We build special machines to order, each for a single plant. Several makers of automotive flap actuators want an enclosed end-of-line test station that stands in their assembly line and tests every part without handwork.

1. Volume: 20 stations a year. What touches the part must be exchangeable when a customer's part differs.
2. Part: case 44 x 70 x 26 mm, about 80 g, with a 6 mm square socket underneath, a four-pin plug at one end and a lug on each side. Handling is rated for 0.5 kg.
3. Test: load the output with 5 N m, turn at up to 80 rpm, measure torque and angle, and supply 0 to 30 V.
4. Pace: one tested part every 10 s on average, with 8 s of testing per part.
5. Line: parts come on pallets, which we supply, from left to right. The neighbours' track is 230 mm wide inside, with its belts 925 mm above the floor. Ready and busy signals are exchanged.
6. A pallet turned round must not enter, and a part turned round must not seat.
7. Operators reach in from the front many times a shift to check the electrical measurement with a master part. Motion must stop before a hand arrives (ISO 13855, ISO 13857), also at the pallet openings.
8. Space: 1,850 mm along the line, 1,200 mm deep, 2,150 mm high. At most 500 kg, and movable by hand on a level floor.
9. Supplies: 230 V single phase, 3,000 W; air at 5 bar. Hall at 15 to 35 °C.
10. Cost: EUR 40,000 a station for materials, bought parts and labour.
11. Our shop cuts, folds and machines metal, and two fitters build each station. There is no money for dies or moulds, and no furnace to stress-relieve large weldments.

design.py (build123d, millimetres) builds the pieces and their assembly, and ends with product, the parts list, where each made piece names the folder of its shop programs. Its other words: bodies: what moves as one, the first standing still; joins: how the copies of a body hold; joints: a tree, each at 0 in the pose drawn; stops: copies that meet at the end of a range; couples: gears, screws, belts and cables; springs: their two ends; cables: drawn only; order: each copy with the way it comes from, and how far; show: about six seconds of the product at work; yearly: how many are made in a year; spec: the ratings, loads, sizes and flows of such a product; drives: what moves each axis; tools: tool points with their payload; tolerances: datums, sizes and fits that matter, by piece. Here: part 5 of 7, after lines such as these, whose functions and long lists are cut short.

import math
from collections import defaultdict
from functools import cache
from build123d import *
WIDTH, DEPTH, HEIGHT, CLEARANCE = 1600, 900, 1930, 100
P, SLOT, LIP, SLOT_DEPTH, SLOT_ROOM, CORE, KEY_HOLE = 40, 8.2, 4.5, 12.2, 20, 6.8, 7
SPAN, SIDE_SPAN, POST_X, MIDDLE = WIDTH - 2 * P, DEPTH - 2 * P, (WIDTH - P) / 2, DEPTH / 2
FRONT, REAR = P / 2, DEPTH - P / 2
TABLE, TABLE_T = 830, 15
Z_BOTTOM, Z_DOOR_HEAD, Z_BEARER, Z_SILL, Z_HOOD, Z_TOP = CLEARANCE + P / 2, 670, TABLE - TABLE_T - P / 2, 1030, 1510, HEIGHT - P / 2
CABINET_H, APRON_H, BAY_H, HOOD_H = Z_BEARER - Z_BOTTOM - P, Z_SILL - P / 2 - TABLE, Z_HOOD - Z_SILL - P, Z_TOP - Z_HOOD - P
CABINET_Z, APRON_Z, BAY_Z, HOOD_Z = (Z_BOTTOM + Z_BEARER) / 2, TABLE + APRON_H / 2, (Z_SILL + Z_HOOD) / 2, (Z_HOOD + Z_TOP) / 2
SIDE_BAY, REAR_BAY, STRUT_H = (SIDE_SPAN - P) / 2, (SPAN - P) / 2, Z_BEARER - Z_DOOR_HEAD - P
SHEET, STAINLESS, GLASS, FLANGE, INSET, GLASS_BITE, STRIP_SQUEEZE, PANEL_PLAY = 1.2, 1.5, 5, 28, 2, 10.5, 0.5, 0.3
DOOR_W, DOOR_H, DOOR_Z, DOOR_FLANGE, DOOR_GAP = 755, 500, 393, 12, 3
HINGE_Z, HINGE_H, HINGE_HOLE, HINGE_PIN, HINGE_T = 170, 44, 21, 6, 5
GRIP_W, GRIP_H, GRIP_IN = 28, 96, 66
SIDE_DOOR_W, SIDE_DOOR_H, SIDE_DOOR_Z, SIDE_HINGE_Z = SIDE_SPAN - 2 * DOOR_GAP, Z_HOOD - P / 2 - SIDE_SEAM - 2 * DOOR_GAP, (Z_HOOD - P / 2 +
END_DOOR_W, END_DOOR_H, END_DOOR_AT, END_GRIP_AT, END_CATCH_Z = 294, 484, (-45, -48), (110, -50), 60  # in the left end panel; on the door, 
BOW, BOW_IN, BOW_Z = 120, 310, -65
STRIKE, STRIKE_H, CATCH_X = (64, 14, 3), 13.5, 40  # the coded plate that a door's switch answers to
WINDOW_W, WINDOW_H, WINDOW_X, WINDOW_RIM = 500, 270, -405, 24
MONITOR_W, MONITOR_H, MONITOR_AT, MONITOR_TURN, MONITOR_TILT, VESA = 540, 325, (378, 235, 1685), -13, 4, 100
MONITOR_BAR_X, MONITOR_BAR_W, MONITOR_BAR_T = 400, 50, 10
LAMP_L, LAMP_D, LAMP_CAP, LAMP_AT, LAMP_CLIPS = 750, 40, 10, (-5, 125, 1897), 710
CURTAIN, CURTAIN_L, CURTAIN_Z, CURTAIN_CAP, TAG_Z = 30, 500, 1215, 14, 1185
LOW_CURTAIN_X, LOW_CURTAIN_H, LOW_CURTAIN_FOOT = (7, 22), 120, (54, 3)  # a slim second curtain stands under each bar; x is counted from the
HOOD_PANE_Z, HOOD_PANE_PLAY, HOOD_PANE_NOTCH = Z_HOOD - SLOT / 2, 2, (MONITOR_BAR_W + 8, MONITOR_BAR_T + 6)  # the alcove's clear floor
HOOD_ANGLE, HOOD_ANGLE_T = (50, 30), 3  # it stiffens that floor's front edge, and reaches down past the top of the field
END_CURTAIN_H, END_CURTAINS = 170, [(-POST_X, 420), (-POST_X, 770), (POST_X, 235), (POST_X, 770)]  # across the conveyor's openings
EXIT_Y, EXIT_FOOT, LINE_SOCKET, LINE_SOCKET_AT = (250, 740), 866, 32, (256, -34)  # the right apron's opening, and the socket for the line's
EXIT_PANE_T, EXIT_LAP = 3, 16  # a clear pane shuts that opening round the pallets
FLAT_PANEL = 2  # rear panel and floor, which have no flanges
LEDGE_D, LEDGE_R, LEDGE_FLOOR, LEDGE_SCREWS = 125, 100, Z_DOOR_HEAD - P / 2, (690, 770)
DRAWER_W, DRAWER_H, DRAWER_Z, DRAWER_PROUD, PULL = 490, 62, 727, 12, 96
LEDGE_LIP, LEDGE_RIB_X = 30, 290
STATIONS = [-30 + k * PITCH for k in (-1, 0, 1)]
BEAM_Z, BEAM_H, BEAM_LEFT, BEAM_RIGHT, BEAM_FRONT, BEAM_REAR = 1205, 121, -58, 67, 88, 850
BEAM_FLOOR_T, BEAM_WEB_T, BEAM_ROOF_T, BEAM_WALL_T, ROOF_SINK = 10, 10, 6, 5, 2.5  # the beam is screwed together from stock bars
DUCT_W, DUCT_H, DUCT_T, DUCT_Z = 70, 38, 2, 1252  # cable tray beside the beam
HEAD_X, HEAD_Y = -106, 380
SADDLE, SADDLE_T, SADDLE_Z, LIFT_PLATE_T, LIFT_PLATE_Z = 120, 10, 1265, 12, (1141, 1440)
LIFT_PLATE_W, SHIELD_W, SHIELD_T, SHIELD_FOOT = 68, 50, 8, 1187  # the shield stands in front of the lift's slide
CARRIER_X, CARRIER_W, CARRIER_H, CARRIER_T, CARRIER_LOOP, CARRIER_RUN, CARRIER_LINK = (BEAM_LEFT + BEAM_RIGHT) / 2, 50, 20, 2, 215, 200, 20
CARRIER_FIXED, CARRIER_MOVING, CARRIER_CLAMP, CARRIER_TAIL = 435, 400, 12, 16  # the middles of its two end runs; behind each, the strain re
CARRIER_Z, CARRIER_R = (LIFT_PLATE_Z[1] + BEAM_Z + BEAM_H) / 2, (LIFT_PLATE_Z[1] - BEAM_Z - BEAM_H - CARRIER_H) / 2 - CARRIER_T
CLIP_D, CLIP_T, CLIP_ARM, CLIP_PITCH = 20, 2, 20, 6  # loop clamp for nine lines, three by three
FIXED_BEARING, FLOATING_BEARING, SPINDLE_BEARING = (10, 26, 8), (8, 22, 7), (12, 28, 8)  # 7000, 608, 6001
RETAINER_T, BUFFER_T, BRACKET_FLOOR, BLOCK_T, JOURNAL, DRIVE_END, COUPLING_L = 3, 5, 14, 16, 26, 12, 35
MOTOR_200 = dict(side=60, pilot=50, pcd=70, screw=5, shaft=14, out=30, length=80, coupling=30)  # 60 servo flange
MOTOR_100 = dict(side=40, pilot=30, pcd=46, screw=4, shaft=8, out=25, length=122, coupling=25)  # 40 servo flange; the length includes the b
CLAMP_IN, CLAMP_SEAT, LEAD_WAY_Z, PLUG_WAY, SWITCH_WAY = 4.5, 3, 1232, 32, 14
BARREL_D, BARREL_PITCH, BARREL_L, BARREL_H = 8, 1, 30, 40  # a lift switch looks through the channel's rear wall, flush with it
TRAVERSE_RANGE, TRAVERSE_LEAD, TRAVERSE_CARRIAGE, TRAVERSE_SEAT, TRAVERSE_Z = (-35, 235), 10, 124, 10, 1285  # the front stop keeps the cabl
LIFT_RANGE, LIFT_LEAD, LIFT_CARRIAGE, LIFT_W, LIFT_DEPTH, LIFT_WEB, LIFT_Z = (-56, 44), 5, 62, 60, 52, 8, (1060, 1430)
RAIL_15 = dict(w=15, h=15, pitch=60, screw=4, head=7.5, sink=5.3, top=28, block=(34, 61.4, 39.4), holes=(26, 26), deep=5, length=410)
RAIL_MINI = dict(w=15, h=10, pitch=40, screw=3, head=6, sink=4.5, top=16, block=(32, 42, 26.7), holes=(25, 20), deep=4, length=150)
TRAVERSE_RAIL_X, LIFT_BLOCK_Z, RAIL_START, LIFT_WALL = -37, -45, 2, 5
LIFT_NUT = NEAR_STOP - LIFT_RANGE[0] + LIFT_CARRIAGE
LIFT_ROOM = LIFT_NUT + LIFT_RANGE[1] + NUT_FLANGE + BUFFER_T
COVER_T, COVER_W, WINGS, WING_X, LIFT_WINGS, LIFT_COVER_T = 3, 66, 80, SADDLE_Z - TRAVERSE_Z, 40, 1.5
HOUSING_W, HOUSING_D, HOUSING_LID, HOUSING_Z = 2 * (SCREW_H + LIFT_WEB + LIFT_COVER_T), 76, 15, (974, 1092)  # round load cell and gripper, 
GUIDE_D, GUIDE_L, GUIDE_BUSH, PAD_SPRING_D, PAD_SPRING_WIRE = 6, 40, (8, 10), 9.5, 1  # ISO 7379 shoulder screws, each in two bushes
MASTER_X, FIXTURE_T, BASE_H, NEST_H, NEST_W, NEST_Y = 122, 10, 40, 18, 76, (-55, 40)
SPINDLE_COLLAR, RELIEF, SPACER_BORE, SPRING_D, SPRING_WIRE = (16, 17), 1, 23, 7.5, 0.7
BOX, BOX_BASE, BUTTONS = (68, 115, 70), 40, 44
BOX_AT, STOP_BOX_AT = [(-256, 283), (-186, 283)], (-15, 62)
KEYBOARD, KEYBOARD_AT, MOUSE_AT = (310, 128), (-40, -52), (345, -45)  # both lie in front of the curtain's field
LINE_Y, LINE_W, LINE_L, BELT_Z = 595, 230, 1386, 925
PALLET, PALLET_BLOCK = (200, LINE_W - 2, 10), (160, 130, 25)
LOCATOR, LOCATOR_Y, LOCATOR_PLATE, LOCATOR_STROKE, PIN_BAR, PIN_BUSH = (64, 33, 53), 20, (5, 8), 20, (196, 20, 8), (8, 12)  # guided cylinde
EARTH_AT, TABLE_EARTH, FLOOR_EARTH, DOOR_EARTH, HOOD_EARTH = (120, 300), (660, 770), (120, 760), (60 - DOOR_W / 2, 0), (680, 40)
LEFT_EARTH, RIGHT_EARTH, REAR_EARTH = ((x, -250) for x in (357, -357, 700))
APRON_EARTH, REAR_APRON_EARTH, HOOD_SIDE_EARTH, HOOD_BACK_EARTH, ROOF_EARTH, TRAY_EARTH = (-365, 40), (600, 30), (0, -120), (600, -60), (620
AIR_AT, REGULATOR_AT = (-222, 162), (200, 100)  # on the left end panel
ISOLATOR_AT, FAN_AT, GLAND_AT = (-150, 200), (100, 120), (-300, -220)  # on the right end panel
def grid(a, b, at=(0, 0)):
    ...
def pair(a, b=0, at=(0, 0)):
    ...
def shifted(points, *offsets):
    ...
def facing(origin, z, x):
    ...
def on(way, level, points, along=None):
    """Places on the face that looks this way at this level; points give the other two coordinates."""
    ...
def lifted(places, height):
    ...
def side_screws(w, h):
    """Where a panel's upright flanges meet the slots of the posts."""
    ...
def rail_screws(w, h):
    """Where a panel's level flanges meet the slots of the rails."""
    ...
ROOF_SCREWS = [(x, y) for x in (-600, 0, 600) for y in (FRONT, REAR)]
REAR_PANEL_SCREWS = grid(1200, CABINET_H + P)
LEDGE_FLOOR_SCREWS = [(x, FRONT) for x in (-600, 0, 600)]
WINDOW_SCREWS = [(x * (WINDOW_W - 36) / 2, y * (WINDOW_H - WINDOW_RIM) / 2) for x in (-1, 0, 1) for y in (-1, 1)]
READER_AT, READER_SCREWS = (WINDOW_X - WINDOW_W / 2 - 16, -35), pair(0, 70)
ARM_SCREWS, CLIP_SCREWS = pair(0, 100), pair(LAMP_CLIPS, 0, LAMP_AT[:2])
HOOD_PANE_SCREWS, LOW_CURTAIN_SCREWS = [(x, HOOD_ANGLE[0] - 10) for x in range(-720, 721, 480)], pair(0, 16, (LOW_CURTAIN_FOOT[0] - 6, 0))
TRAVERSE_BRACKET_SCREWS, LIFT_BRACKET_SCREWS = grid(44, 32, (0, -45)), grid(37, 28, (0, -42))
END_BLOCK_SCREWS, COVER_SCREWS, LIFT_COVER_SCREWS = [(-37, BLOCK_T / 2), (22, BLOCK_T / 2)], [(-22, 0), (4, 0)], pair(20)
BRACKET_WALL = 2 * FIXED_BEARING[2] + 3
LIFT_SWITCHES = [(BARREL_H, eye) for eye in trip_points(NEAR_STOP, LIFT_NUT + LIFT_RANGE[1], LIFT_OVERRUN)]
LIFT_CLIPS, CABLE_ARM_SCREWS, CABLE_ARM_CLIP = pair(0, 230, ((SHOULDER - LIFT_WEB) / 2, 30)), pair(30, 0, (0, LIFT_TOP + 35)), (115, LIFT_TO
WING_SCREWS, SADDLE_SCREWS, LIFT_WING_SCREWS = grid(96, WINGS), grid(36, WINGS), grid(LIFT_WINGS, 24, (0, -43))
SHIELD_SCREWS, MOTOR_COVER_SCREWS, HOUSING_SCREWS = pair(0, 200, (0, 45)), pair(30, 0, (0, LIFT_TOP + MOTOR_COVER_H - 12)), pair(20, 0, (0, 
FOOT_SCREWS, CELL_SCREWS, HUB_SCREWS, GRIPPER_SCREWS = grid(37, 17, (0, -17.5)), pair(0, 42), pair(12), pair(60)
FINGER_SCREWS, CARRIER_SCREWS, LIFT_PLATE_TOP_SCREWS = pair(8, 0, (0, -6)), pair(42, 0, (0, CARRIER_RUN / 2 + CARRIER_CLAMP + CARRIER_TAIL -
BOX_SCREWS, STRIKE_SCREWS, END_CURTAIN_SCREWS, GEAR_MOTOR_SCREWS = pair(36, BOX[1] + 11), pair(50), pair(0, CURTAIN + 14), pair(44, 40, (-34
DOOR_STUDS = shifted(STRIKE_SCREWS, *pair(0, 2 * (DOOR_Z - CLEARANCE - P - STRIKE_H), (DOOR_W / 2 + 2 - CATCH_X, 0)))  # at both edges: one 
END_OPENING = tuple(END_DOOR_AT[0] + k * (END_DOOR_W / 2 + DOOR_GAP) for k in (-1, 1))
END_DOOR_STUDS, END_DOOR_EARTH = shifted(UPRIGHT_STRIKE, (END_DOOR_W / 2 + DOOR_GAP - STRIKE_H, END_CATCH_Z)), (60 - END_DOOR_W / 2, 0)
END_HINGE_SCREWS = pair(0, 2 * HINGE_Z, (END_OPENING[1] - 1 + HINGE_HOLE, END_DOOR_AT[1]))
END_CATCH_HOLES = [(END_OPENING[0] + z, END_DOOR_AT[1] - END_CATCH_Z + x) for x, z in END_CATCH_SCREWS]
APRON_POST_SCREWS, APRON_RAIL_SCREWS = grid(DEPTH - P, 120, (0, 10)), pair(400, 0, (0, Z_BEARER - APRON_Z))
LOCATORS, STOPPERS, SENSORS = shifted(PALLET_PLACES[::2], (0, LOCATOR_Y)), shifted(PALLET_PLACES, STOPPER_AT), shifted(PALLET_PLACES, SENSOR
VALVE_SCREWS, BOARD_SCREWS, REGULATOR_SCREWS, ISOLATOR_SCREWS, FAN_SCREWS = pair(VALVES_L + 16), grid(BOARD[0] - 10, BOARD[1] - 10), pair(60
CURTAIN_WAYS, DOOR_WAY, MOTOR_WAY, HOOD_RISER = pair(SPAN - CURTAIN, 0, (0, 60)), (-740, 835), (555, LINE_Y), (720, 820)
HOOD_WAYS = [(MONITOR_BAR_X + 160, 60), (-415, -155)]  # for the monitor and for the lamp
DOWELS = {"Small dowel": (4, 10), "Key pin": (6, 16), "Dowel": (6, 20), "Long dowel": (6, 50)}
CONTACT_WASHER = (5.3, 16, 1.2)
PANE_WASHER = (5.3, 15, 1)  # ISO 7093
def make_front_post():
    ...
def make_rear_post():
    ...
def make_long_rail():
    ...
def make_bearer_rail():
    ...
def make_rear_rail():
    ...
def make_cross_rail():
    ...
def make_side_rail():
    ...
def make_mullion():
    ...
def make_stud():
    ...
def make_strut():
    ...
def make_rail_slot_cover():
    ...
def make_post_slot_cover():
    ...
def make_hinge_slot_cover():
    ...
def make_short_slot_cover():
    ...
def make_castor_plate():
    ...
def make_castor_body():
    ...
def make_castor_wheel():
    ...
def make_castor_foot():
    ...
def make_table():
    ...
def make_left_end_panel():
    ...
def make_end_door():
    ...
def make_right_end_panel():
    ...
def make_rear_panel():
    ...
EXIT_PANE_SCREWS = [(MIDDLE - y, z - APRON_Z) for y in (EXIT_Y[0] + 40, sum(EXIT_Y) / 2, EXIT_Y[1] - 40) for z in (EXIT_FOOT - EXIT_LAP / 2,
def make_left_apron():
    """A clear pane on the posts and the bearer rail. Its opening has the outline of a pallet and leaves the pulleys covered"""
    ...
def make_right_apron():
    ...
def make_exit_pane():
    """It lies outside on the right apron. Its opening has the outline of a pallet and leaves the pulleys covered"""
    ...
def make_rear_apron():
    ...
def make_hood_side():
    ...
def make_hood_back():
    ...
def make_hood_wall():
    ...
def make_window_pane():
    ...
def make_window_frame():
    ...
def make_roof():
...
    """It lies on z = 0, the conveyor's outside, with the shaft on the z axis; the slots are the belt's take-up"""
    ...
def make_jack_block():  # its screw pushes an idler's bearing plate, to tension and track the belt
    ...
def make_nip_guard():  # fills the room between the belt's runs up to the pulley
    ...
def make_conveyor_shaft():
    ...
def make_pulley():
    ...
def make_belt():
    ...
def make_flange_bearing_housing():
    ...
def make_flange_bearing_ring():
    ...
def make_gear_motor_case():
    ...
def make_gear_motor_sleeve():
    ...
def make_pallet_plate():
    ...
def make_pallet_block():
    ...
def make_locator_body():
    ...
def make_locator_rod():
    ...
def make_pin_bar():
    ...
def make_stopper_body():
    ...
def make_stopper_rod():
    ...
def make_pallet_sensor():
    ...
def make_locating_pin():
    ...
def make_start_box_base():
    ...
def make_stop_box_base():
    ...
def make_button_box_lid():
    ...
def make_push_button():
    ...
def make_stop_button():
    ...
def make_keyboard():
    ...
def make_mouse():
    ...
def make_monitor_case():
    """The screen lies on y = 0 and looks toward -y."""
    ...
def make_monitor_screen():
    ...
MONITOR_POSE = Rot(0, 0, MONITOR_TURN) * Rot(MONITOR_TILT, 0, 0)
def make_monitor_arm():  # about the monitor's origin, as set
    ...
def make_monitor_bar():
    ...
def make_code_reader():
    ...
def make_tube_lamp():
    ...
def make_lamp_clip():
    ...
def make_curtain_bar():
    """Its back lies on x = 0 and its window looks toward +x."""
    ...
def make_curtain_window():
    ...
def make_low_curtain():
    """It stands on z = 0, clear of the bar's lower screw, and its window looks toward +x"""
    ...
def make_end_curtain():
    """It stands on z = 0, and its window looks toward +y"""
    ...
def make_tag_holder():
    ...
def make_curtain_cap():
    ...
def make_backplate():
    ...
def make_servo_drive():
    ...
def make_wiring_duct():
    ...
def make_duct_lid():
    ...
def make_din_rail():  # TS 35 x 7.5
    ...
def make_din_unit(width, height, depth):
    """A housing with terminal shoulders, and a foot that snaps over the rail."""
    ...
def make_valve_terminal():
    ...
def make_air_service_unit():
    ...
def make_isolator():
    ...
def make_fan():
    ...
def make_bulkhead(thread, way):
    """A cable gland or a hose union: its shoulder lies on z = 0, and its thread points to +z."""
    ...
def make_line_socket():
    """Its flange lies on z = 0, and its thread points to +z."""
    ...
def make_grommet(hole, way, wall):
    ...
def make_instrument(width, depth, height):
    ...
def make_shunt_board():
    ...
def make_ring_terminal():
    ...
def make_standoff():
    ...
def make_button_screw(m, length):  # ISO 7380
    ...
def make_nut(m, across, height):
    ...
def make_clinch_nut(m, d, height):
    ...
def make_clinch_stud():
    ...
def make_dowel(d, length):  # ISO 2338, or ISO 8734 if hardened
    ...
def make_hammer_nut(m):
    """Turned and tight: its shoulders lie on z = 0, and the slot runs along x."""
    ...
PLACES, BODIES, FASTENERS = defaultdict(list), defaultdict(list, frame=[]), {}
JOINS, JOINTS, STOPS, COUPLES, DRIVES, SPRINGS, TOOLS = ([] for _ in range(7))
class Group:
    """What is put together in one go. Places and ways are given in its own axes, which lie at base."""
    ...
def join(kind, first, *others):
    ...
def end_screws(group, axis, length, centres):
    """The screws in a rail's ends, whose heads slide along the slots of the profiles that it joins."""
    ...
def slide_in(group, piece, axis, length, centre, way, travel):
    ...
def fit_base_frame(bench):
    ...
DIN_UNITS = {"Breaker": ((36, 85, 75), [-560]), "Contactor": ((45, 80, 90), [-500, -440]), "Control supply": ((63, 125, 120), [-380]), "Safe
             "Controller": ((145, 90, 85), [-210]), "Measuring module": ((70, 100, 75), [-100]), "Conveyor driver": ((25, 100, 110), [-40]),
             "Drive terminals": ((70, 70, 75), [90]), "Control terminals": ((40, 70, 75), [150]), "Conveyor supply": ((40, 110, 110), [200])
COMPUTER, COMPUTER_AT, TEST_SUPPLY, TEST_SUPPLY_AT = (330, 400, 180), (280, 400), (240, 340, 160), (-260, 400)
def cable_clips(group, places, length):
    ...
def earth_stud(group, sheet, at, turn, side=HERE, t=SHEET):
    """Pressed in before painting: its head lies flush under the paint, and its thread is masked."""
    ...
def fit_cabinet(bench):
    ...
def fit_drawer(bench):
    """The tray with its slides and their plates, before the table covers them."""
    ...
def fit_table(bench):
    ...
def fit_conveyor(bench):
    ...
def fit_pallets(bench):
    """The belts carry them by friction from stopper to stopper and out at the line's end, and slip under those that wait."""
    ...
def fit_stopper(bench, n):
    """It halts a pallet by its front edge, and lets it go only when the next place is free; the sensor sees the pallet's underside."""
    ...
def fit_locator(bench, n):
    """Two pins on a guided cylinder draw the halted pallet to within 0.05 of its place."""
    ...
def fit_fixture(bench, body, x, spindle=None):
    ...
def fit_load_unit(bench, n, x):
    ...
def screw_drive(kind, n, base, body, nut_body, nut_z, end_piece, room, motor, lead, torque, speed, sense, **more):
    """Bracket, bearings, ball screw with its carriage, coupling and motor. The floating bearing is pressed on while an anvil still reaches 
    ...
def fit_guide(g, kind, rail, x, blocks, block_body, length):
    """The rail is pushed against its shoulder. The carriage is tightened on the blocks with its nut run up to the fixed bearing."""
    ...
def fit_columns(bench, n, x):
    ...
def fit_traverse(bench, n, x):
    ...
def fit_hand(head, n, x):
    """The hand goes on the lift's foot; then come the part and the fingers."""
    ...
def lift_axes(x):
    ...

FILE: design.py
def fit_head(bench, n, x):
    body, carrier, base = f"lift {n}", f"traverse {n}", lift_axes(x)
    g = Group(body, base, body)
    g.joint(body, "slide", carrier, (0, RAIL_MINI["top"], LIFT_NUT + LIFT_BLOCK_Z), "-z", LIFT_RANGE)
    g.put("Lift body")
    fit_guide(g, "Lift", RAIL_MINI, 0, [LIFT_NUT + LIFT_BLOCK_Z], carrier, 12)
    inside, nut, carriage, near, far = screw_drive("Lift", n, base, body, carrier, LIFT_NUT, "Lift foot", LIFT_ROOM, MOTOR_100, LIFT_LEAD, 0.32, 100, -1, brake=True)
    g.take(inside, "+y", 70)
    g.screws(4, 20, on("+y", BRACKET_FLOOR, LIFT_BRACKET_SCREWS))
    g.screws(3, 30, on("+y", LIFT_DEPTH - 9, grid(*RAIL_MINI["holes"], (0, LIFT_NUT + LIFT_BLOCK_Z))), body=carrier)
    g.screws(4, 16, on("+y", BRACKET_FLOOR - 4.5, shifted(FOOT_SCREWS, (0, LIFT_ROOM))), travel=65)
    g.fit("Lift switch", on("+x", LIFT_W / 2 - LIFT_WALL, LIFT_SWITCHES), 20)
    g.fit("Switch nut", on("+x", LIFT_W / 2, LIFT_SWITCHES), BARREL_L)
    cable_clips(g, on("+x", LIFT_W / 2, LIFT_CLIPS), 10)
    back = -LIFT_WEB - LIFT_COVER_T
    g.put("Motor cover", way="-y", travel=80)
    g.screws(4, 8, on("-y", back, MOTOR_COVER_SCREWS), "Button")
    g.put("Cable arm", Pos(0, back, 0), "-y")
    g.screws(4, 12, on("-y", back - COVER_T, CABLE_ARM_SCREWS), "Button")
    cable_clips(g, on("+y", back, [CABLE_ARM_CLIP], "-z"), 12)
    g.fit("Nut M5", on("-y", back - COVER_T, [CABLE_ARM_CLIP]), 15)
    g.put("Lift cover", Pos(0, LIFT_DEPTH, 0), "+y")
    g.screws(3, 6, on("+y", LIFT_DEPTH + LIFT_COVER_T, shifted(LIFT_COVER_SCREWS, (0, -BRACKET_WALL / 2), (0, LIFT_ROOM + BLOCK_T / 2))), "Button")
    STOPS.extend({"joint": body, "at": at, "between": meet} for at, meet in zip(LIFT_RANGE, ([near, carriage], [far, nut])))
    head = Group(f"head {n}", Pos(x, HEAD_Y, SADDLE_Z), carrier)
    head.take(g)
    fit_hand(head, n, x)
    head.put("Head housing", facing((HEAD_X, LIFT_W / 2 - HOUSING_D, sum(HOUSING_Z) / 2 - SADDLE_Z), "+y", "-x"), "-y", 100, body)
    head.screws(4, 8, [head.base.inverse() * base * s for s in on("-y", back, HOUSING_SCREWS)], "Button", body)
    head.put("Lift plate", Pos(LIFT_PLATE_X, 0, 0), "+x")
    face = LIFT_PLATE_X + LIFT_PLATE_T / 2
    head.screws(4, 16, on("+x", face - 4.5, LIFT_PLATE_SCREWS))
    head.put("Saddle", Pos(face + SADDLE_T, 0, 0), "+x")
    head.screws(5, 16, on("+x", face + SADDLE_T - 5.5, SADDLE_SCREWS))
    bench.take(head, path=[[-20, 0, 0], [0, 0, 500]])
    for holes in (WING_SCREWS[:2], WING_SCREWS[2:]):
        bench.screws(5, 16, [head.base * s for s in on("-x", face + 5.5, holes)], body=carrier, travel=40)
    edge = head.base * Pos(LIFT_PLATE_X, -LIFT_PLATE_W / 2, 0)
    bench.put("Lift shield", edge, "-y", body=carrier)
    bench.screws(4, 12, [edge * s for s in on("-y", 4.5 - SHIELD_T, SHIELD_SCREWS)], body=carrier)


def fit_carrier(bench, n, x):
    body, head, top = f"carrier bend {n}", f"traverse {n}", LIFT_PLATE_Z[1]
    g = Group(f"cable carrier {n}", Pos(x + CARRIER_X, 0, 0), head)
    g.step([g.copy("Carrier end", Pos(0, CARRIER_FIXED, CARRIER_Z - CARRIER_R), "frame"), g.copy("Carrier bend", Pos(0, CARRIER_LOOP, CARRIER_Z), body),
            g.copy("Carrier end", Pos(0, CARRIER_MOVING, CARRIER_Z + CARRIER_R) * Rot(180, 0, 0)),
            g.copy("Carrier clamp", Pos(0, CARRIER_FIXED + CARRIER_RUN / 2, CARRIER_Z - CARRIER_R), "frame"),
            g.copy("Carrier clamp", Pos(0, CARRIER_MOVING + CARRIER_RUN / 2, CARRIER_Z + CARRIER_R) * Rot(0, 180, 0))])
    g.put("Carrier plate", Pos(LIFT_PLATE_X - CARRIER_X, HEAD_Y, top))
    g.screws(4, 10, on("+z", top + COVER_T, shifted(CARRIER_SCREWS, (0, CARRIER_MOVING))), "Button")
    g.fit("Nut M4", on("-z", top - COVER_T, shifted(CARRIER_SCREWS, (0, CARRIER_MOVING))), 15)
    bench.take(g, "+z", 150)
    bench.screws(4, 10, on("+z", top + COVER_T, shifted(LIFT_PLATE_TOP_SCREWS, (x + LIFT_PLATE_X, HEAD_Y))), "Button", head)
    bench.screws(4, 10, on("+z", BEAM_Z + BEAM_H + COVER_T, shifted(CARRIER_SCREWS, (x + CARRIER_X, CARRIER_FIXED))), "Button")
    g.joint(body, "slide", "frame", (0, CARRIER_LOOP, CARRIER_Z), "+y", [end / 2 for end in TRAVERSE_RANGE])
    COUPLES.append({"follows": body, "drive": head, "ratio": 0.5, "cable": True})  # the chain itself rolls its bend along


def fit_button_box(bench, kind, place, buttons):
    tops = [place * s for s in on("+z", BOX[2], pair(0, BUTTONS))]
    bench.step([bench.copy(f"{kind} box base", place), bench.copy(f"{kind} box lid", place), *map(bench.copy, buttons, tops)], "+z", 100)
    bench.screws(4, 12, [place * s for s in on("+z", 3, BOX_SCREWS)], "Button")


def glaze(bench, place, bay, uprights):
    """Two strips wedge the pane whose outer face lies at place."""
    for turn, way, upright_name in zip((0, 180), ("-x", "+x"), uprights):
        strip = bench.copy("Glazing strip", place * Rot(0, 0, turn) * facing((bay / 2, 0, GLASS), "-y", "+x"))
        join("snap", bench.step([strip], way, 20, place)[0], upright_name)


def fit_upper_frame(bench):
    g = Group("hood frame")
    rails = [(POST_X, MIDDLE, Z_SILL)] + [(x, MIDDLE, z) for x in (-POST_X, POST_X) for z in (Z_HOOD, Z_TOP)]
    g.put_all("Side rail", [Pos(*centre) for centre in rails])
    for z in (Z_HOOD, Z_TOP):
        slide_in(g, "Long rail", "x", SPAN, (0, MIDDLE, z), "+y", MIDDLE)
    slide_in(g, "Mullion", "z", BAY_H, (POST_X, MIDDLE, BAY_Z), "+y", MIDDLE)
    sides = [facing((POST_X + SLOT / 2, MIDDLE + k * (P + SIDE_BAY) / 2, BAY_Z), "-x", "-y") for k in (-1, 1)]
    for place, way in zip(sides, ("-y", "+y")):
        g.put("Side pane", place, way, MIDDLE)
    slots = on("-y", MIDDLE - P / 2, [(MONITOR_BAR_X, z) for z in (Z_HOOD, Z_TOP)])
    g.hammer_nuts(6, slots)
    g.put("Monitor bar", Pos(MONITOR_BAR_X, MIDDLE - P / 2, HOOD_Z), "-y")
    g.screws(6, 20, lifted(slots, MONITOR_BAR_T), "Button")
    join("rests", g.put("Hood pane", Pos(0, 0, HOOD_PANE_Z), "-y", MIDDLE), "Side rail-2", "Side rail-4", "Long rail-1")
    end_screws(g, "y", SIDE_SPAN, rails)
    bench.take(g, "+z", HEIGHT - Z_SILL + P)
    g = Group("rear glazing")
    rails = [(0, REAR, z) for z in (Z_SILL, Z_HOOD)]
    g.put_all("Rear rail", [Pos(*centre) for centre in rails])
    slide_in(g, "Mullion", "z", BAY_H, (0, REAR, BAY_Z), "+x", WIDTH / 2)
    rears = [facing((k * (P + REAR_BAY) / 2, REAR + SLOT / 2, BAY_Z), "-y", "+x") for k in (-1, 1)]
    for place, way in zip(rears, ("-x", "+x")):
        g.put("Rear pane", place, way, WIDTH / 2)
    end_screws(g, "x", SPAN, rails)
    bench.take(g, "+z", HEIGHT - Z_SILL + P)
    for y in (FRONT, REAR):
        slide_in(bench, "Long rail", "x", SPAN, (0, y, Z_TOP), "+z", 60)
    glaze(bench, sides[0], SIDE_BAY, ("Front post-2", "Mullion-1"))
    glaze(bench, sides[1], SIDE_BAY, ("Mullion-1", "Rear post-2"))
    glaze(bench, rears[0], REAR_BAY, ("Mullion-2", "Rear post-1"))
    glaze(bench, rears[1], REAR_BAY, ("Rear post-2", "Mullion-2"))
    for name, sill in (("Side pane-1", "Side rail-1"), ("Side pane-2", "Side rail-1"), ("Rear pane-1", "Rear rail-1"), ("Rear pane-2", "Rear rail-1")):
        join("rests", name, sill)  # it also lies in the other three slots, wedged by strips that are squeezed by 14 %


def in_wall(wall, z):
    """A panel's place: z looks into the machine and y upward."""
    origin, inward, along = {"left": ((INSET - WIDTH / 2, MIDDLE), "+x", "+y"), "right": ((WIDTH / 2 - INSET, MIDDLE), "-x", "-y"), "rear": ((0, DEPTH - INSET), "-y", "+x")}[wall]
    return facing((*origin, z), inward, along)


HOOD_WALL = facing((0, MIDDLE - P / 2 + INSET, HOOD_Z), "+y", "+x")


def fit_panel(bench, piece, place, screws, earth, turn, equip=None, way="-z"):
    """Its screws come from inside: over the top, or through the doorway below the table."""
    g = Group(f"{piece.lower()} {len(PLACES[piece]) + 1}", place)
    sheet = g.put(piece)
    earth_stud(g, sheet, earth, turn)
    if equip:
        equip(g, sheet)
    slots = [place * s for s in screws]
    bench.hammer_nuts(5, slots)
    bench.take(g, way, 150, place)
    inward = [100 * v for v in g.way("+z")]
    for seat_at in lifted(slots, SHEET + PANEL_PLAY):  # tightened, they spring the flanges out by their play
        height = seat_at.position.Z
        bench.screws(5, 10, [seat_at], "Button", then=[inward, [0, 0, DOOR_Z - height]] if height < TABLE else [inward])


def equip_left_end(g, sheet):
    g.put("Air union", Pos(*AIR_AT), "-z")
    g.put("Union nut", Pos(*AIR_AT, SHEET))
    g.put("Air service unit", Pos(*REGULATOR_AT, SHEET))
    g.screws(4, 8, on("-z", 0, shifted(REGULATOR_SCREWS, REGULATOR_AT)), "Button")
    fit_end_door(g)


def equip_right_apron(g, sheet):
    g.put("Line socket", Pos(*LINE_SOCKET_AT), "-z")
    g.put("Socket nut", Pos(*LINE_SOCKET_AT, SHEET))
    g.put("Exit pane", Pos(0, 0, -EXIT_PANE_T), "-z")
    seats = on("-z", -EXIT_PANE_T, EXIT_PANE_SCREWS)
    g.fit("Pane washer", seats, 15)
    g.screws(5, 16, lifted(seats, PANE_WASHER[2]), "Button")
    g.fit("Locking nut M5", on("+z", SHEET, EXIT_PANE_SCREWS), 20)  # tightened just snug on the pane


def fit_left_apron(bench):
    place = in_wall("left", APRON_Z) * Pos(0, 0, -INSET)
    slots = [place * s for s in on("-z", 0, APRON_POST_SCREWS, "+y") + on("-z", 0, APRON_RAIL_SCREWS)]
    bench.hammer_nuts(5, slots)
    bench.put("Left apron", place * Pos(0, 0, -GLASS), "-x")
    bench.screws(5, 16, lifted(slots, GLASS), "Button")


def equip_right_end(g, sheet):
    g.put("Cable gland", Pos(*GLAND_AT), "-z")
    g.put("Gland nut", Pos(*GLAND_AT, SHEET))
    g.put("Isolator", Pos(*ISOLATOR_AT), "-z")
    g.put("Fan", Pos(*FAN_AT, SHEET))
    g.screws(4, 8, on("+z", SHEET, shifted(ISOLATOR_SCREWS, ISOLATOR_AT)), "Button")
    g.screws(4, 30, on("-z", 0, shifted(FAN_SCREWS, FAN_AT)), "Button")
    g.fit("Nut M4", on("+z", SHEET + 25, shifted(FAN_SCREWS, FAN_AT)), 15)


def equip_hood_wall(g, sheet):
    holes = shifted(WINDOW_SCREWS, (WINDOW_X, 0))
    g.put("Window pane", Pos(WINDOW_X, 0, -GLASS), "-z")
    g.put("Window frame", Pos(WINDOW_X, 0, -GLASS - 3), "-z")
    g.screws(4, 16, on("-z", -GLASS - 3, holes), "Button")
    g.fit("Nut M4", on("+z", SHEET, holes), 15)
    for grommet in g.put_all("Panel grommet", on("-z", 0, HOOD_WAYS), "-z"):
        join("snap", grommet, sheet)
    g.put("Code reader", Pos(*READER_AT), "-z")
    g.screws(4, 8, on("+z", SHEET, shifted(READER_SCREWS, READER_AT)), "Button")


def fit_panels(bench):
    slots = on("+y", DEPTH, shifted(REAR_PANEL_SCREWS, (0, CABINET_Z)))
    bench.hammer_nuts(5, slots)
    g = Group("rear panel", facing((0, DEPTH + FLAT_PANEL, CABINET_Z), "-y", "+x"))
    earth_stud(g, g.put("Rear panel"), REAR_EARTH, -90, t=FLAT_PANEL)
    bench.take(g, "+y")
    bench.screws(5, 12, lifted(slots, FLAT_PANEL), "Button")
    fit_panel(bench, "Left end panel", in_wall("left", CABINET_Z), side_screws(SIDE_SPAN, CABINET_H), LEFT_EARTH, -90, equip_left_end)
    fit_panel(bench, "Right end panel", in_wall("right", CABINET_Z), side_screws(SIDE_SPAN, CABINET_H), RIGHT_EARTH, -90, equip_right_end)
    fit_panel(bench, "Right apron", in_wall("right", APRON_Z), side_screws(SIDE_SPAN, APRON_H), APRON_EARTH, -90, equip_right_apron)
    fit_panel(bench, "Rear apron", in_wall("rear", APRON_Z), side_screws(SPAN, APRON_H), REAR_APRON_EARTH, 0)
    fit_left_apron(bench)
    fit_panel(bench, "Hood wall", HOOD_WALL, rail_screws(SPAN, HOOD_H), HOOD_EARTH, 90, equip_hood_wall, "+z")  # from behind, as the monitor's bar stands in front
    fit_panel(bench, "Hood back", in_wall("rear", HOOD_Z), rail_screws(SPAN, HOOD_H), HOOD_BACK_EARTH, 0)
    for wall, turn in (("left", 0), ("right", 180)):
        fit_panel(bench, "Hood side", in_wall(wall, HOOD_Z), side_screws(SIDE_SPAN, HOOD_H), HOOD_SIDE_EARTH, turn)
    slots = on("-y", DEPTH - P, [(HOOD_RISER[0] - CLIP_ARM, z) for z in (Z_SILL, Z_HOOD)])
    bench.hammer_nuts(5, slots)
    cable_clips(bench, slots, 12)


def fit_hood_equipment(bench):
    bench.put("Monitor arm", Pos(*MONITOR_AT), "-y")
    bench.screws(6, 16, on("-y", MIDDLE - P / 2 - MONITOR_BAR_T - 5, shifted(ARM_SCREWS, (MONITOR_BAR_X, MONITOR_AT[2]))), then=[[80, 0, 0]])
    pose = Pos(*MONITOR_AT) * MONITOR_POSE
    bench.unit(dict.fromkeys(("Monitor case", "Monitor screen")), pose, "-y", 350)
    bench.screws(4, 10, [pose * s for s in on("+y", 43, grid(VESA, VESA))], "Button")
    g = Group("roof", Pos(0, 0, HEIGHT))
    roof = g.put("Roof")
    earth_stud(g, roof, ROOF_EARTH, 0, Pos(0, 0, SHEET) * Rot(180, 0, 0))
    clips = g.put_all("Lamp clip", on("+z", LAMP_AT[2] - HEIGHT, CLIP_SCREWS), "-z")
    g.screws(5, 12, on("+z", SHEET, CLIP_SCREWS), "Button")
    join("snap", g.put("Tube lamp", Pos(*LAMP_AT) * Pos(0, 0, -HEIGHT), "-z"), *clips)
    slots = on("+z", HEIGHT, ROOF_SCREWS)
    bench.hammer_nuts(5, slots)
    bench.take(g, "+z", 80)
    bench.screws(5, 10, lifted(slots, SHEET), "Button")
    for k, inward in ((-1, "+x"), (1, "-x")):
        place = facing((k * SPAN / 2, FRONT, CURTAIN_Z), "+z", inward)
        slots = on(inward, k * SPAN / 2, pair(0, CURTAIN_L + 2 * CURTAIN_CAP + 22, (FRONT, CURTAIN_Z)), "+z")
        bench.hammer_nuts(5, slots)
        caps = [bench.copy("Curtain cap", place * Rot(turn, 0, 0) * Pos(0, 0, CURTAIN_L / 2)) for turn in (0, 180)]
        bench.step([bench.copy("Curtain bar", place), bench.copy("Curtain window", place), *caps], inward)
        bench.screws(5, 12, lifted(slots, 3), "Button")
        foot = place * Pos(0, 0, TABLE - CURTAIN_Z)
        bench.put("Low curtain", foot, "-y")
        bench.screws(4, 12, [foot * s for s in on("+z", LOW_CURTAIN_FOOT[1], LOW_CURTAIN_SCREWS)], "Button")
    bench.put("Hood angle", facing((0, 0, HOOD_PANE_Z), "-z", "-x"), "-y")
    seats = on("+z", HOOD_PANE_Z + GLASS, HOOD_PANE_SCREWS)
    bench.fit("Pane washer", seats, 15)
    bench.screws(5, 16, lifted(seats, PANE_WASHER[2]), "Button")
    bench.fit("Locking nut M5", on("-z", HOOD_PANE_Z - HOOD_ANGLE_T, HOOD_PANE_SCREWS), 60)  # tightened just snug on the pane


def fit_ledge(bench):
    g = Group("ledge")
    band = g.put("Ledge band", Pos(0, 0, TABLE))
    top = g.put("Ledge top", Pos(0, 0, TABLE))
    ribs = g.put_all("Ledge rib", on("+z", TABLE, pair(2 * LEDGE_RIB_X)), "-z", 200)
    floor = g.put("Ledge floor", Pos(0, 0, LEDGE_FLOOR), "-z")
    join("weld", band, top, floor)  # TIG, ground flush and brushed
    for rib in ribs:
        join("weld", rib, band, top, floor)
    slots = on("-z", LEDGE_FLOOR, LEDGE_FLOOR_SCREWS)
    for k, way in ((-1, "-x"), (1, "+x")):
        slots += on(way, k * WIDTH / 2, [(FRONT, z) for z in LEDGE_SCREWS], "+z")
    bench.hammer_nuts(5, slots)
    bench.take(g, "-y", 200)
    bench.screws(5, 10, lifted(slots, STAINLESS), "Button")
    face = -LEDGE_D - DRAWER_PROUD
    bench.put("Drawer front", facing((0, face, DRAWER_Z), "+y", "+x"), "-y", body="drawer")
    bench.put("Drawer pull", facing((0, face, DRAWER_Z - 6), "-y", "+x"), "-y", body="drawer")
    bench.screws(4, 12, on("+y", face + 2 * STAINLESS, pair(PULL, 0, (0, DRAWER_Z - 6))), "Button", "drawer", travel=220)
    STOPS.append({"joint": "drawer", "at": 0, "between": ["Drawer front-1", band]})


def sheet_door(body, piece, hinge_line, width, grip, earth, studs):
    """hinge_line: on the frame's face at the pin, x toward the free edge and z into the machine."""
    g, middle = Group(body, hinge_line, body), (2 + width / 2, 0)
    door = g.put(piece, Pos(*middle))
    join("snap", g.put("Recessed handle", Pos(*middle) * Pos(*grip), "-z"), door)
    earth_stud(g, door, *shifted([earth], middle), 0)
    for stud in g.put_all("Door stud", on("+z", 0, shifted(studs, middle)), "-z", 20):
        join("press", stud, door)
    return g


def hinge_door(g, t, hinge_z, strike_at, stop):
    """Strike plate and hinges go on a door of this thickness."""
    strike = g.put("Strike plate", strike_at * Pos(0, 0, t))
    g.fit("Nut M5", [strike_at * s for s in on("+z", t + STRIKE[2], STRIKE_SCREWS)], 15)
    for y in (-hinge_z, hinge_z):
        g.unit({"Hinge frame leaf": "frame", "Hinge door leaf": g.body}, Pos(0, y), "-z")
    g.screws(5, 12 if t == SHEET else 16, on("-z", -HINGE_T, pair(0, 2 * hinge_z, (HINGE_HOLE, 0))), "Button")
    g.fit("Nut M5", on("+z", t, pair(0, 2 * hinge_z, (HINGE_HOLE, 0))), 15)
    g.joint(g.body, "hinge", "frame", (0, 0, -HINGE_PIN), "+y", (0, 165))
    STOPS.append({"joint": g.body, "at": 0, "between": [strike, stop]})  # the stop's magnet keeps the door shut


def hang_door(bench, g, t, hinge_z, strike_at, catch, catch_at):
    """Catch and hinges are screwed to the frame's slots."""
    bench.hammer_nuts(5, [catch_at])
    stop, = bench.fit(catch, [catch_at], 60)
    bench.screws(5, 16, lifted([catch_at], 6), travel=40)
    hinge_door(g, t, hinge_z, strike_at, stop)
    slots = [g.base * s for s in on("-z", 0, pair(0, 2 * hinge_z, (-HINGE_HOLE, 0)), "+y")]
    bench.hammer_nuts(5, slots)
    bench.take(g, "-z", 200, g.base)
    bench.screws(5, 16, lifted(slots, HINGE_T), "Button")


END_CATCH = facing((END_OPENING[0], END_DOOR_AT[1] - END_CATCH_Z, 0), "+x", "+y")


def fit_end_door(wall):
    """It gives the way to the air service unit, and hangs in the left end panel."""
    stop = wall.put("End door catch", END_CATCH)
    wall.screws(4, 10, on("-z", 0, END_CATCH_HOLES), "Button")
    hinge_line = wall.base * Pos(END_OPENING[1] - 1, END_DOOR_AT[1]) * Rot(0, 0, 180)
    g = sheet_door("end door", "End door", hinge_line, END_DOOR_W, END_GRIP_AT, END_DOOR_EARTH, END_DOOR_STUDS)
    hinge_door(g, SHEET, HINGE_Z, Pos(2 + END_DOOR_W + DOOR_GAP - STRIKE_H, END_CATCH_Z) * Rot(0, 0, 90), stop)
    wall.take(g, "-z")
    wall.screws(5, 12, on("-z", -HINGE_T, END_HINGE_SCREWS), "Button")
    wall.fit("Nut M5", on("+z", SHEET, END_HINGE_SCREWS), 15)


def fit_doors(bench):
    for body, k, along in (("left door", -1, "+x"), ("right door", 1, "-x")):
        g = sheet_door(body, "Door", facing((k * (POST_X - HINGE_HOLE), 0, DOOR_Z), "+y", along), DOOR_W, (DOOR_W / 2 - GRIP_IN, 0), DOOR_EARTH, DOOR_STUDS)
        catch_at = Pos(k * CATCH_X, FRONT, CLEARANCE + P)
        x, y, _ = (g.base.inverse() * catch_at * Pos(0, 0, STRIKE_H)).position
        hang_door(bench, g, SHEET, HINGE_Z, Pos(x, y), "Door catch", catch_at)
    g = Group("side door", facing((-WIDTH / 2, FRONT + HINGE_HOLE, SIDE_DOOR_Z), "+x", "+y"), "side door")
    g.put("Side door", Pos(2 + SIDE_DOOR_W / 2, 0))
    bow, strike_at = Pos(2 + SIDE_DOOR_W - BOW_IN, BOW_Z), Pos(2 + SIDE_DOOR_W + DOOR_GAP - STRIKE_H, BOW_Z) * Rot(0, 0, 90)
    g.put("Bow handle", bow * facing((0, 0, 0), "-z", "+y"), "-z")
    g.screws(5, 16, [bow * s for s in on("+z", GLASS, pair(0, BOW))], "Button")
    g.screws(5, 16, [strike_at * s for s in on("-z", 0, STRIKE_SCREWS)], "Button")
    hang_door(bench, g, GLASS, SIDE_HINGE_Z, strike_at, "Side door catch", facing((-POST_X, DEPTH - P, SIDE_DOOR_Z + BOW_Z), "-y", "-z"))


def fit_slot_covers(bench):
    for z, rail in ((Z_BOTTOM, "Bearer rail-1"), (Z_TOP, "Long rail-3")):
        join("snap", bench.put("Rail slot cover", Pos(0, 0, z) * Rot(0, 90, 0), "-y"), rail)
    beyond = HINGE_Z + HINGE_H / 2 + 30
    for x, post_name in ((-POST_X, "Front post-1"), (POST_X, "Front post-2")):
        for piece, z in (("Post slot cover", (TABLE + HEIGHT) / 2), ("Hinge slot cover", DOOR_Z), ("Short slot cover", DOOR_Z - beyond), ("Short slot cover", DOOR_Z + beyond)):
            join("snap", bench.put(piece, Pos(x, 0, z), "-y"), post_name)


def assemble_bench():
    bench = Group("bench")
    fit_base_frame(bench)
    fit_drawer(bench)
    fit_ledge(bench)
    fit_table(bench)
    for n, _ in enumerate(STOPPERS, 1):
        fit_stopper(bench, n)
    fit_conveyor(bench)
    bench.put_all("End curtain", [Pos(x, y, TABLE) * Rot(0, 0, 180 * (y > LINE_Y)) for x, y in END_CURTAINS])
    bench.screws(4, 12, on("+z", TABLE + 3, shifted(END_CURTAIN_SCREWS, *END_CURTAINS)), "Button")
    for n, x in enumerate(STATIONS, 1):
        fit_load_unit(bench, n, x)
        fit_fixture(bench, f"probes {n}", x + HEAD_X, spindle=n)
        fit_fixture(bench, f"master probes {n}", x + MASTER_X)
        fit_locator(bench, n)
        for place in on("+z", TABLE, shifted(BOX_AT, (x, 0))):
            fit_button_box(bench, "Start", place, ("Green button", "Red button"))
    fit_button_box(bench, "Stop", Pos(*STOP_BOX_AT, TABLE) * Rot(0, 0, -90), ("Reset button", "Stop button"))
    fit_pallets(bench)
    for n, x in enumerate(STATIONS, 1):
        fit_columns(bench, n, x)
        fit_traverse(bench, n, x)
        fit_head(bench, n, x)
        fit_carrier(bench, n, x)
    fit_cabinet(bench)
    fit_upper_frame(bench)
    fit_panels(bench)
    fit_hood_equipment(bench)
    fit_doors(bench)
    fit_slot_covers(bench)
    join("glue", bench.put("Tag holder", Pos(POST_X, 0, TAG_Z), "-y"), "Front post-2")
    for piece, at in (("Keyboard", KEYBOARD_AT), ("Mouse", MOUSE_AT)):
        join("rests", bench.put(piece, Pos(*at, TABLE)), "Ledge top-1", "Table-1")
    return bench.steps


ORDER = assemble_bench()


def copies(name, piece):
    return [place * piece for place in PLACES[name]]


if __name__ == "__main__":
    assembly = Compound(children=[
        *copies("Front post", make_front_post()),  # Front post
        *copies("Rear post", make_rear_post()),  # Rear post
        *copies("Long rail", make_long_rail()),  # Long rail
        *copies("Bearer rail", make_bearer_rail()),  # Bearer rail
        *copies("Rear rail", make_rear_rail()),  # Rear rail
        *copies("Cross rail", make_cross_rail()),  # Cross rail
        *copies("Side rail", make_side_rail()),  # Side rail
        *copies("Mullion", make_mullion()),  # Mullion
        *copies("Stud", make_stud()),  # Stud
        *copies("Strut", make_strut()),  # Strut
        *copies("Column", make_column()),  # Column
        *copies("Conveyor rail", make_conveyor_rail()),  # Conveyor rail
        *copies("Conveyor tie", make_conveyor_tie()),  # Conveyor tie
        *copies("Conveyor post", make_conveyor_post()),  # Conveyor post
        *copies("Base rail", make_base_rail()),  # Base rail
        *copies("Guide bar", make_guide_bar()),  # Guide bar
        *copies("Traverse body", make_traverse_body()),  # Traverse body
        *copies("Beam floor", make_beam_floor()),  # Beam floor
        *copies("Beam roof", make_beam_roof()),  # Beam roof
        *copies("Beam wall", make_beam_wall()),  # Beam wall

        *copies("Beam ridge", make_beam_ridge()),  # Beam ridge
        *copies("Lift body", make_lift_body()),  # Lift body
        *copies("Lift shield", make_lift_shield()),  # Lift shield
        *copies("Motor cover", make_motor_cover()),  # Motor cover
        *copies("Head housing", make_head_housing()),  # Head housing
        *copies("Rail slot cover", make_rail_slot_cover()),  # Rail slot cover
        *copies("Post slot cover", make_post_slot_cover()),  # Post slot cover
        *copies("Hinge slot cover", make_hinge_slot_cover()),  # Hinge slot cover
        *copies("Short slot cover", make_short_slot_cover()),  # Short slot cover
        *copies("Glazing strip", make_glazing_strip()),  # Glazing strip
        *copies("Slide strip", make_slide_strip()),  # Slide strip
        *copies("Castor plate", make_castor_plate()),  # Castor plate
        *copies("Table", make_table()),  # Table
        *copies("Column cap", make_column_cap()),  # Column cap
        *copies("Rear column cap", make_rear_column_cap()),  # Rear column cap
        *copies("Front cap", make_front_cap()),  # Front cap
        *copies("End plate", make_end_plate()),  # End plate
        *copies("Traverse bracket", make_traverse_bracket()),  # Traverse bracket
        *copies("End block", make_end_block()),  # End block
        *copies("Traverse carriage", make_traverse_carriage()),  # Traverse carriage
        *copies("Lift plate", make_lift_plate()),  # Lift plate
        *copies("Lift bracket", make_lift_bracket()),  # Lift bracket
        *copies("Lift carriage", make_lift_carriage()),  # Lift carriage
        *copies("Lift foot", make_lift_foot()),  # Lift foot
        *copies("Gripper plate", make_gripper_plate()),  # Gripper plate
        *copies("Fixture plate", make_fixture_plate()),  # Fixture plate
        *copies("Nest base", make_nest_base()),  # Nest base
        *copies("Bearing spacer", make_bearing_spacer()),  # Bearing spacer
        *copies("Load hanger", make_load_hanger()),  # Load hanger
        *copies("Load shelf", make_load_shelf()),  # Load shelf
        *copies("Pulley", make_pulley()),  # Pulley
        *copies("Pallet plate", make_pallet_plate()),  # Pallet plate
        *copies("Pin bar", make_pin_bar()),  # Pin bar
        *copies("Jack block", make_jack_block()),  # Jack block
        *copies("Monitor bar", make_monitor_bar()),  # Monitor bar
        *copies("Saddle", make_saddle()),  # Saddle
        *copies("Probe arm", make_probe_arm()),  # Probe arm
        *copies("Cylinder cheek", make_cylinder_cheek()),  # Cylinder cheek
        *copies("Slide guard", make_slide_guard()),  # Slide guard
        *copies("Sensor bracket", make_sensor_bracket()),  # Sensor bracket
        *copies("Finger", make_finger()),  # Finger
        *copies("Window frame", make_window_frame()),  # Window frame
        *copies("Runner plate", make_runner_plate()),  # Runner plate
        *copies("Rear cap", make_rear_cap()),  # Rear cap
        *copies("Traverse cover", make_traverse_cover()),  # Traverse cover
        *copies("Cable tray", make_cable_tray()),  # Cable tray
        *copies("Carrier plate", make_carrier_plate()),  # Carrier plate
        *copies("Lift cover", make_lift_cover()),  # Lift cover
        *copies("Conveyor side", make_conveyor_side()),  # Conveyor side
        *copies("Bearing plate", make_bearing_plate()),  # Bearing plate
        *copies("Cable arm", make_cable_arm()),  # Cable arm
        *copies("Left end panel", make_left_end_panel()),  # Left end panel
        *copies("Right end panel", make_right_end_panel()),  # Right end panel
        *copies("Rear panel", make_rear_panel()),  # Rear panel
        *copies("Cabinet floor", make_cabinet_floor()),  # Cabinet floor
        *copies("Door", make_door()),  # Door
        *copies("End door", make_end_door()),  # End door
        *copies("Left apron", make_left_apron()),  # Left apron
        *copies("Right apron", make_right_apron()),  # Right apron
        *copies("Rear apron", make_rear_apron()),  # Rear apron
        *copies("Hood side", make_hood_side()),  # Hood side
        *copies("Hood back", make_hood_back()),  # Hood back
        *copies("Hood wall", make_hood_wall()),  # Hood wall
        *copies("Roof", make_roof()),  # Roof
        *copies("Ledge band", make_ledge_band()),  # Ledge band
        *copies("Ledge top", make_ledge_top()),  # Ledge top
        *copies("Ledge rib", make_ledge_rib()),  # Ledge rib
        *copies("Ledge floor", make_ledge_floor()),  # Ledge floor
        *copies("Drawer tray", make_drawer_tray()),  # Drawer tray
        *copies("Drawer front", make_drawer_front()),  # Drawer front
        *copies("Retainer", make_retainer()),  # Retainer
        *copies("Backplate", make_backplate()),  # Backplate
        *copies("Side pane", make_side_pane()),  # Side pane
        *copies("Rear pane", make_rear_pane()),  # Rear pane
        *copies("Side door", make_side_door()),  # Side door
        *copies("Window pane", make_window_pane()),  # Window pane
        *copies("Hood pane", make_hood_pane()),  # Hood pane
        *copies("Hood angle", make_hood_angle()),  # Hood angle
        *copies("Exit pane", make_exit_pane()),  # Exit pane
        *copies("Nest", make_nest()),  # Nest
        *copies("Probe block", make_probe_block()),  # Probe block
        *copies("Nip guard", make_nip_guard()),  # Nip guard
        *copies("Pallet block", make_pallet_block()),  # Pallet block
        *copies("Spindle", make_spindle()),  # Spindle
        *copies("Bit", make_bit()),  # Bit
        *copies("Conveyor shaft", make_conveyor_shaft()),  # Conveyor shaft
        *copies("Bit spring", make_bit_spring()),  # Bit spring
        *copies("Pad spring", make_pad_spring()),  # Pad spring
        *copies("Shunt board", make_shunt_board()),  # Shunt board
        *copies("Castor body", make_castor_body()),  # Castor body
        *copies("Castor wheel", make_castor_wheel()),  # Castor wheel
        *copies("Castor foot", make_castor_foot()),  # Castor foot
        *copies("Gusset", make_gusset()),  # Gusset
        *copies("Hinge frame leaf", make_hinge_frame_leaf()),  # Hinge frame leaf
        *copies("Hinge door leaf", make_hinge_door_leaf()),  # Hinge door leaf
        *copies("Recessed handle", make_recessed_handle()),  # Recessed handle
        *copies("Door catch", make_door_catch()),  # Door catch
        *copies("Side door catch", make_side_door_catch()),  # Side door catch
        *copies("End door catch", make_end_door_catch()),  # End door catch
        *copies("Strike plate", make_strike_plate()),  # Strike plate
        *copies("Bow handle", make_bow_handle()),  # Bow handle
        *copies("Drawer pull", make_drawer_pull()),  # Drawer pull
        *copies("Slide cabinet rail", make_slide_cabinet_rail()),  # Slide cabinet rail
        *copies("Slide drawer rail", make_slide_drawer_rail()),  # Slide drawer rail
        *copies("Grommet", make_grommet(44, 38, TABLE_T)),  # Grommet
        *copies("Small grommet", make_grommet(22, 16, TABLE_T)),  # Small grommet
        *copies("Tray grommet", make_grommet(44, 38, DUCT_T)),  # Tray grommet
        *copies("Beam grommet", make_grommet(SWITCH_WAY, 11, BEAM_WALL_T)),  # Beam grommet
        *copies("Plug grommet", make_grommet(PLUG_WAY, PLUG_WAY - 6, BEAM_WALL_T)),  # Plug grommet
        *copies("Panel grommet", make_grommet(25, 19, SHEET)),  # Panel grommet
        *copies("Servo 200 W case", make_servo_case(MOTOR_200)),  # Servo 200 W case
        *copies("Servo 200 W rotor", make_servo_rotor(MOTOR_200)),  # Servo 200 W rotor
        *copies("Motor plug", make_motor_plug()),  # Motor plug
        *copies("Servo 100 W case", make_servo_case(MOTOR_100)),  # Servo 100 W case
        *copies("Servo 100 W rotor", make_servo_rotor(MOTOR_100)),  # Servo 100 W rotor
        *copies("Traverse screw", make_traverse_screw()),  # Traverse screw
        *copies("Traverse nut", make_ball_nut()),  # Traverse nut
        *copies("Lift screw", make_lift_screw()),  # Lift screw
        *copies("Lift nut", make_ball_nut()),  # Lift nut
        *copies("Traverse rail", make_guide_rail(RAIL_15)),  # Traverse rail
        *copies("Traverse guide block", make_guide_block(RAIL_15)),  # Traverse guide block
        *copies("Lift rail", make_guide_rail(RAIL_MINI)),  # Lift rail
        *copies("Lift guide block", make_guide_block(RAIL_MINI)),  # Lift guide block
        *copies("Bearing 7000 inner ring", make_inner_ring(*FIXED_BEARING)),  # Bearing 7000 inner ring
        *copies("Bearing 7000 outer ring", make_outer_ring(*FIXED_BEARING)),  # Bearing 7000 outer ring
        *copies("Bearing 608 inner ring", make_inner_ring(*FLOATING_BEARING)),  # Bearing 608 inner ring
        *copies("Bearing 608 outer ring", make_outer_ring(*FLOATING_BEARING)),  # Bearing 608 outer ring
        *copies("Bearing 6001 inner ring", make_inner_ring(*SPINDLE_BEARING)),  # Bearing 6001 inner ring
        *copies("Bearing 6001 outer ring", make_outer_ring(*SPINDLE_BEARING)),  # Bearing 6001 outer ring
        *copies("Circlip 8", make_circlip(7.6, 0.8)),  # Circlip 8
        *copies("Circlip 12", make_circlip(11.5, 1)),  # Circlip 12
        *copies("Lock nut", make_lock_nut()),  # Lock nut
        *copies("Buffer", make_buffer()),  # Buffer
        *copies("Traverse coupling", make_coupling(30, 14, 8)),  # Traverse coupling
        *copies("Lift coupling", make_coupling(25, 8, 8)),  # Lift coupling
        *copies("Lower disc coupling", make_disc_coupling(14, 12)),  # Lower disc coupling
        *copies("Upper disc coupling", make_disc_coupling(12, 12)),  # Upper disc coupling
        *copies("Limit switch", make_limit_switch()),  # Limit switch
        *copies("Lift switch", make_lift_switch()),  # Lift switch
        *copies("Switch nut", make_nut(BARREL_D, 13, 4)),  # Switch nut
        *copies("Carrier bend", make_carrier_bend()),  # Carrier bend
        *copies("Carrier end", make_carrier_end()),  # Carrier end
        *copies("Carrier clamp", make_carrier_clamp()),  # Carrier clamp
        *copies("Cable clip", make_cable_clip()),  # Cable clip
        *copies("Load cell", make_load_cell()),  # Load cell
        *copies("Gripper body", make_gripper_body()),  # Gripper body
        *copies("Gripper jaw", make_gripper_jaw()),  # Gripper jaw
        *copies("Gripper pinion", make_gripper_pinion()),  # Gripper pinion
        *copies("Pressing pad", make_pressing_pad()),  # Pressing pad
        *copies("Shoulder screw", make_shoulder_screw()),  # Shoulder screw
        *copies("Guide bush", ring(GUIDE_D + 0.02, *GUIDE_BUSH)),  # Guide bush
        *copies("Actuator", make_actuator()),  # Actuator
        *copies("Actuator output", make_actuator_output()),  # Actuator output
        *copies("Guided cylinder body", make_guided_cylinder_body()),  # Guided cylinder body
        *copies("Guided cylinder plate", make_guided_cylinder_plate()),  # Guided cylinder plate
        *copies("Air elbow", make_air_elbow()),  # Air elbow
        *copies("Twin regulator", make_twin_regulator()),  # Twin regulator
        *copies("Part sensor", make_part_sensor()),  # Part sensor
        *copies("Spring probe", make_spring_probe()),  # Spring probe
        *copies("Gearbox case", make_gearbox_case()),  # Gearbox case
        *copies("Gearbox output", make_gearbox_output()),  # Gearbox output
        *copies("Gearbox input", make_gearbox_input()),  # Gearbox input
        *copies("Transducer case", make_transducer_case()),  # Transducer case
        *copies("Transducer shaft", make_transducer_shaft()),  # Transducer shaft
        *copies("Belt", make_belt()),  # Belt
        *copies("Flange bearing housing", make_flange_bearing_housing()),  # Flange bearing housing
        *copies("Flange bearing ring", make_flange_bearing_ring()),  # Flange bearing ring
        *copies("Gear motor case", make_gear_motor_case()),  # Gear motor case
        *copies("Gear motor sleeve", make_gear_motor_sleeve()),  # Gear motor sleeve
        *copies("Locator body", make_locator_body()),  # Locator body
        *copies("Locator rod", make_locator_rod()),  # Locator rod
        *copies("Stopper body", make_stopper_body()),  # Stopper body
        *copies("Stopper rod", make_stopper_rod()),  # Stopper rod
        *copies("Pallet sensor", make_pallet_sensor()),  # Pallet sensor
        *copies("Sensor nut", make_nut(12, 18, 6)),  # Sensor nut
        *copies("Locating pin", make_locating_pin()),  # Locating pin
        *copies("Pin bush", ring(*PIN_BUSH, PALLET[2])),  # Pin bush
        *copies("Start box base", make_start_box_base()),  # Start box base
        *copies("Start box lid", make_button_box_lid()),  # Start box lid
        *copies("Green button", make_push_button()),  # Green button
        *copies("Red button", make_push_button()),  # Red button
        *copies("Stop box base", make_stop_box_base()),  # Stop box base
        *copies("Stop box lid", make_button_box_lid()),  # Stop box lid
        *copies("Reset button", make_push_button()),  # Reset button
        *copies("Stop button", make_stop_button()),  # Stop button
        *copies("Keyboard", make_keyboard()),  # Keyboard
        *copies("Mouse", make_mouse()),  # Mouse
        *copies("Monitor case", make_monitor_case()),  # Monitor case
        *copies("Monitor screen", make_monitor_screen()),  # Monitor screen
        *copies("Monitor arm", make_monitor_arm()),  # Monitor arm
        *copies("Code reader", make_code_reader()),  # Code reader
        *copies("Tube lamp", make_tube_lamp()),  # Tube lamp
        *copies("Lamp clip", make_lamp_clip()),  # Lamp clip
        *copies("Curtain bar", make_curtain_bar()),  # Curtain bar
        *copies("Curtain window", make_curtain_window()),  # Curtain window
        *copies("Curtain cap", make_curtain_cap()),  # Curtain cap
        *copies("Low curtain", make_low_curtain()),  # Low curtain
        *copies("End curtain", make_end_curtain()),  # End curtain
        *copies("Tag holder", make_tag_holder()),  # Tag holder
        *copies("Ring terminal", make_ring_terminal()),  # Ring terminal
        *copies("Contact washer", ring(*CONTACT_WASHER)),  # Contact washer
        *copies("Servo drive", make_servo_drive()),  # Servo drive
        *copies("Wiring duct", make_wiring_duct()),  # Wiring duct
        *copies("Duct lid", make_duct_lid()),  # Duct lid
        *copies("DIN rail", make_din_rail()),  # DIN rail
        *copies("Breaker", make_din_unit(*DIN_UNITS["Breaker"][0])),  # Breaker
        *copies("Contactor", make_din_unit(*DIN_UNITS["Contactor"][0])),  # Contactor
        *copies("Control supply", make_din_unit(*DIN_UNITS["Control supply"][0])),  # Control supply
        *copies("Safety relay", make_din_unit(*DIN_UNITS["Safety relay"][0])),  # Safety relay
        *copies("Controller", make_din_unit(*DIN_UNITS["Controller"][0])),  # Controller
        *copies("Measuring module", make_din_unit(*DIN_UNITS["Measuring module"][0])),  # Measuring module
        *copies("Conveyor driver", make_din_unit(*DIN_UNITS["Conveyor driver"][0])),  # Conveyor driver
        *copies("Terminal strip", make_din_unit(*DIN_UNITS["Terminal strip"][0])),  # Terminal strip
        *copies("Drive terminals", make_din_unit(*DIN_UNITS["Drive terminals"][0])),  # Drive terminals
        *copies("Control terminals", make_din_unit(*DIN_UNITS["Control terminals"][0])),  # Control terminals
        *copies("Conveyor supply", make_din_unit(*DIN_UNITS["Conveyor supply"][0])),  # Conveyor supply
        *copies("Valve terminal", make_valve_terminal()),  # Valve terminal
        *copies("Air service unit", make_air_service_unit()),  # Air service unit
        *copies("Isolator", make_isolator()),  # Isolator
        *copies("Fan", make_fan()),  # Fan
        *copies("Air union", make_bulkhead(16, 8)),  # Air union
        *copies("Union nut", make_nut(16, 19, 4)),  # Union nut
        *copies("Cable gland", make_bulkhead(20, 9)),  # Cable gland
        *copies("Gland nut", make_nut(20, 24, 5)),  # Gland nut
        *copies("Line socket", make_line_socket()),  # Line socket
        *copies("Socket nut", make_nut(LINE_SOCKET, 41, 7)),  # Socket nut
        *copies("Computer", make_instrument(*COMPUTER)),  # Computer
        *copies("Test supply", make_instrument(*TEST_SUPPLY)),  # Test supply
        *copies("Standoff", make_standoff()),  # Standoff
        *copies("Hammer nut M5", make_hammer_nut(5)),  # Hammer nut M5
        *copies("Hammer nut M6", make_hammer_nut(6)),  # Hammer nut M6
        *copies("Nut M4", make_nut(4, 7, 3.2)),  # Nut M4
        *copies("Nut M5", make_nut(5, 8, 4.7)),  # Nut M5
        *copies("Locking nut M5", make_nut(5, 8, 6.2)),  # Locking nut M5
        *copies("Pane washer", ring(*PANE_WASHER)),  # Pane washer
        *copies("Clinch nut M3", make_clinch_nut(3, 6.3, 1.5)),  # Clinch nut M3
        *copies("Clinch nut M4", make_clinch_nut(4, 7.9, 2)),  # Clinch nut M4
        *copies("Earth stud", make_clinch_stud()),  # Earth stud
        *copies("Door stud", make_clinch_stud()),  # Door stud
        *copies("Dowel", make_dowel(*DOWELS["Dowel"])),  # Dowel
        *copies("Small dowel", make_dowel(*DOWELS["Small dowel"])),  # Small dowel
        *copies("Long dowel", make_dowel(*DOWELS["Long dowel"])),  # Long dowel
        *copies("Key pin", make_dowel(*DOWELS["Key pin"])),  # Key pin
        *copies("Cross pin", make_dowel(3, SPINDLE_COLLAR[0])),  # Cross pin
        *copies("Button screw M3x6", make_button_screw(3, 6)),  # Button screw M3x6
        *copies("Button screw M3x10", make_button_screw(3, 10)),  # Button screw M3x10
        *copies("Button screw M4x8", make_button_screw(4, 8)),  # Button screw M4x8
        *copies("Button screw M4x10", make_button_screw(4, 10)),  # Button screw M4x10
        *copies("Button screw M4x12", make_button_screw(4, 12)),  # Button screw M4x12
        *copies("Button screw M4x16", make_button_screw(4, 16)),  # Button screw M4x16
        *copies("Button screw M4x30", make_button_screw(4, 30)),  # Button screw M4x30
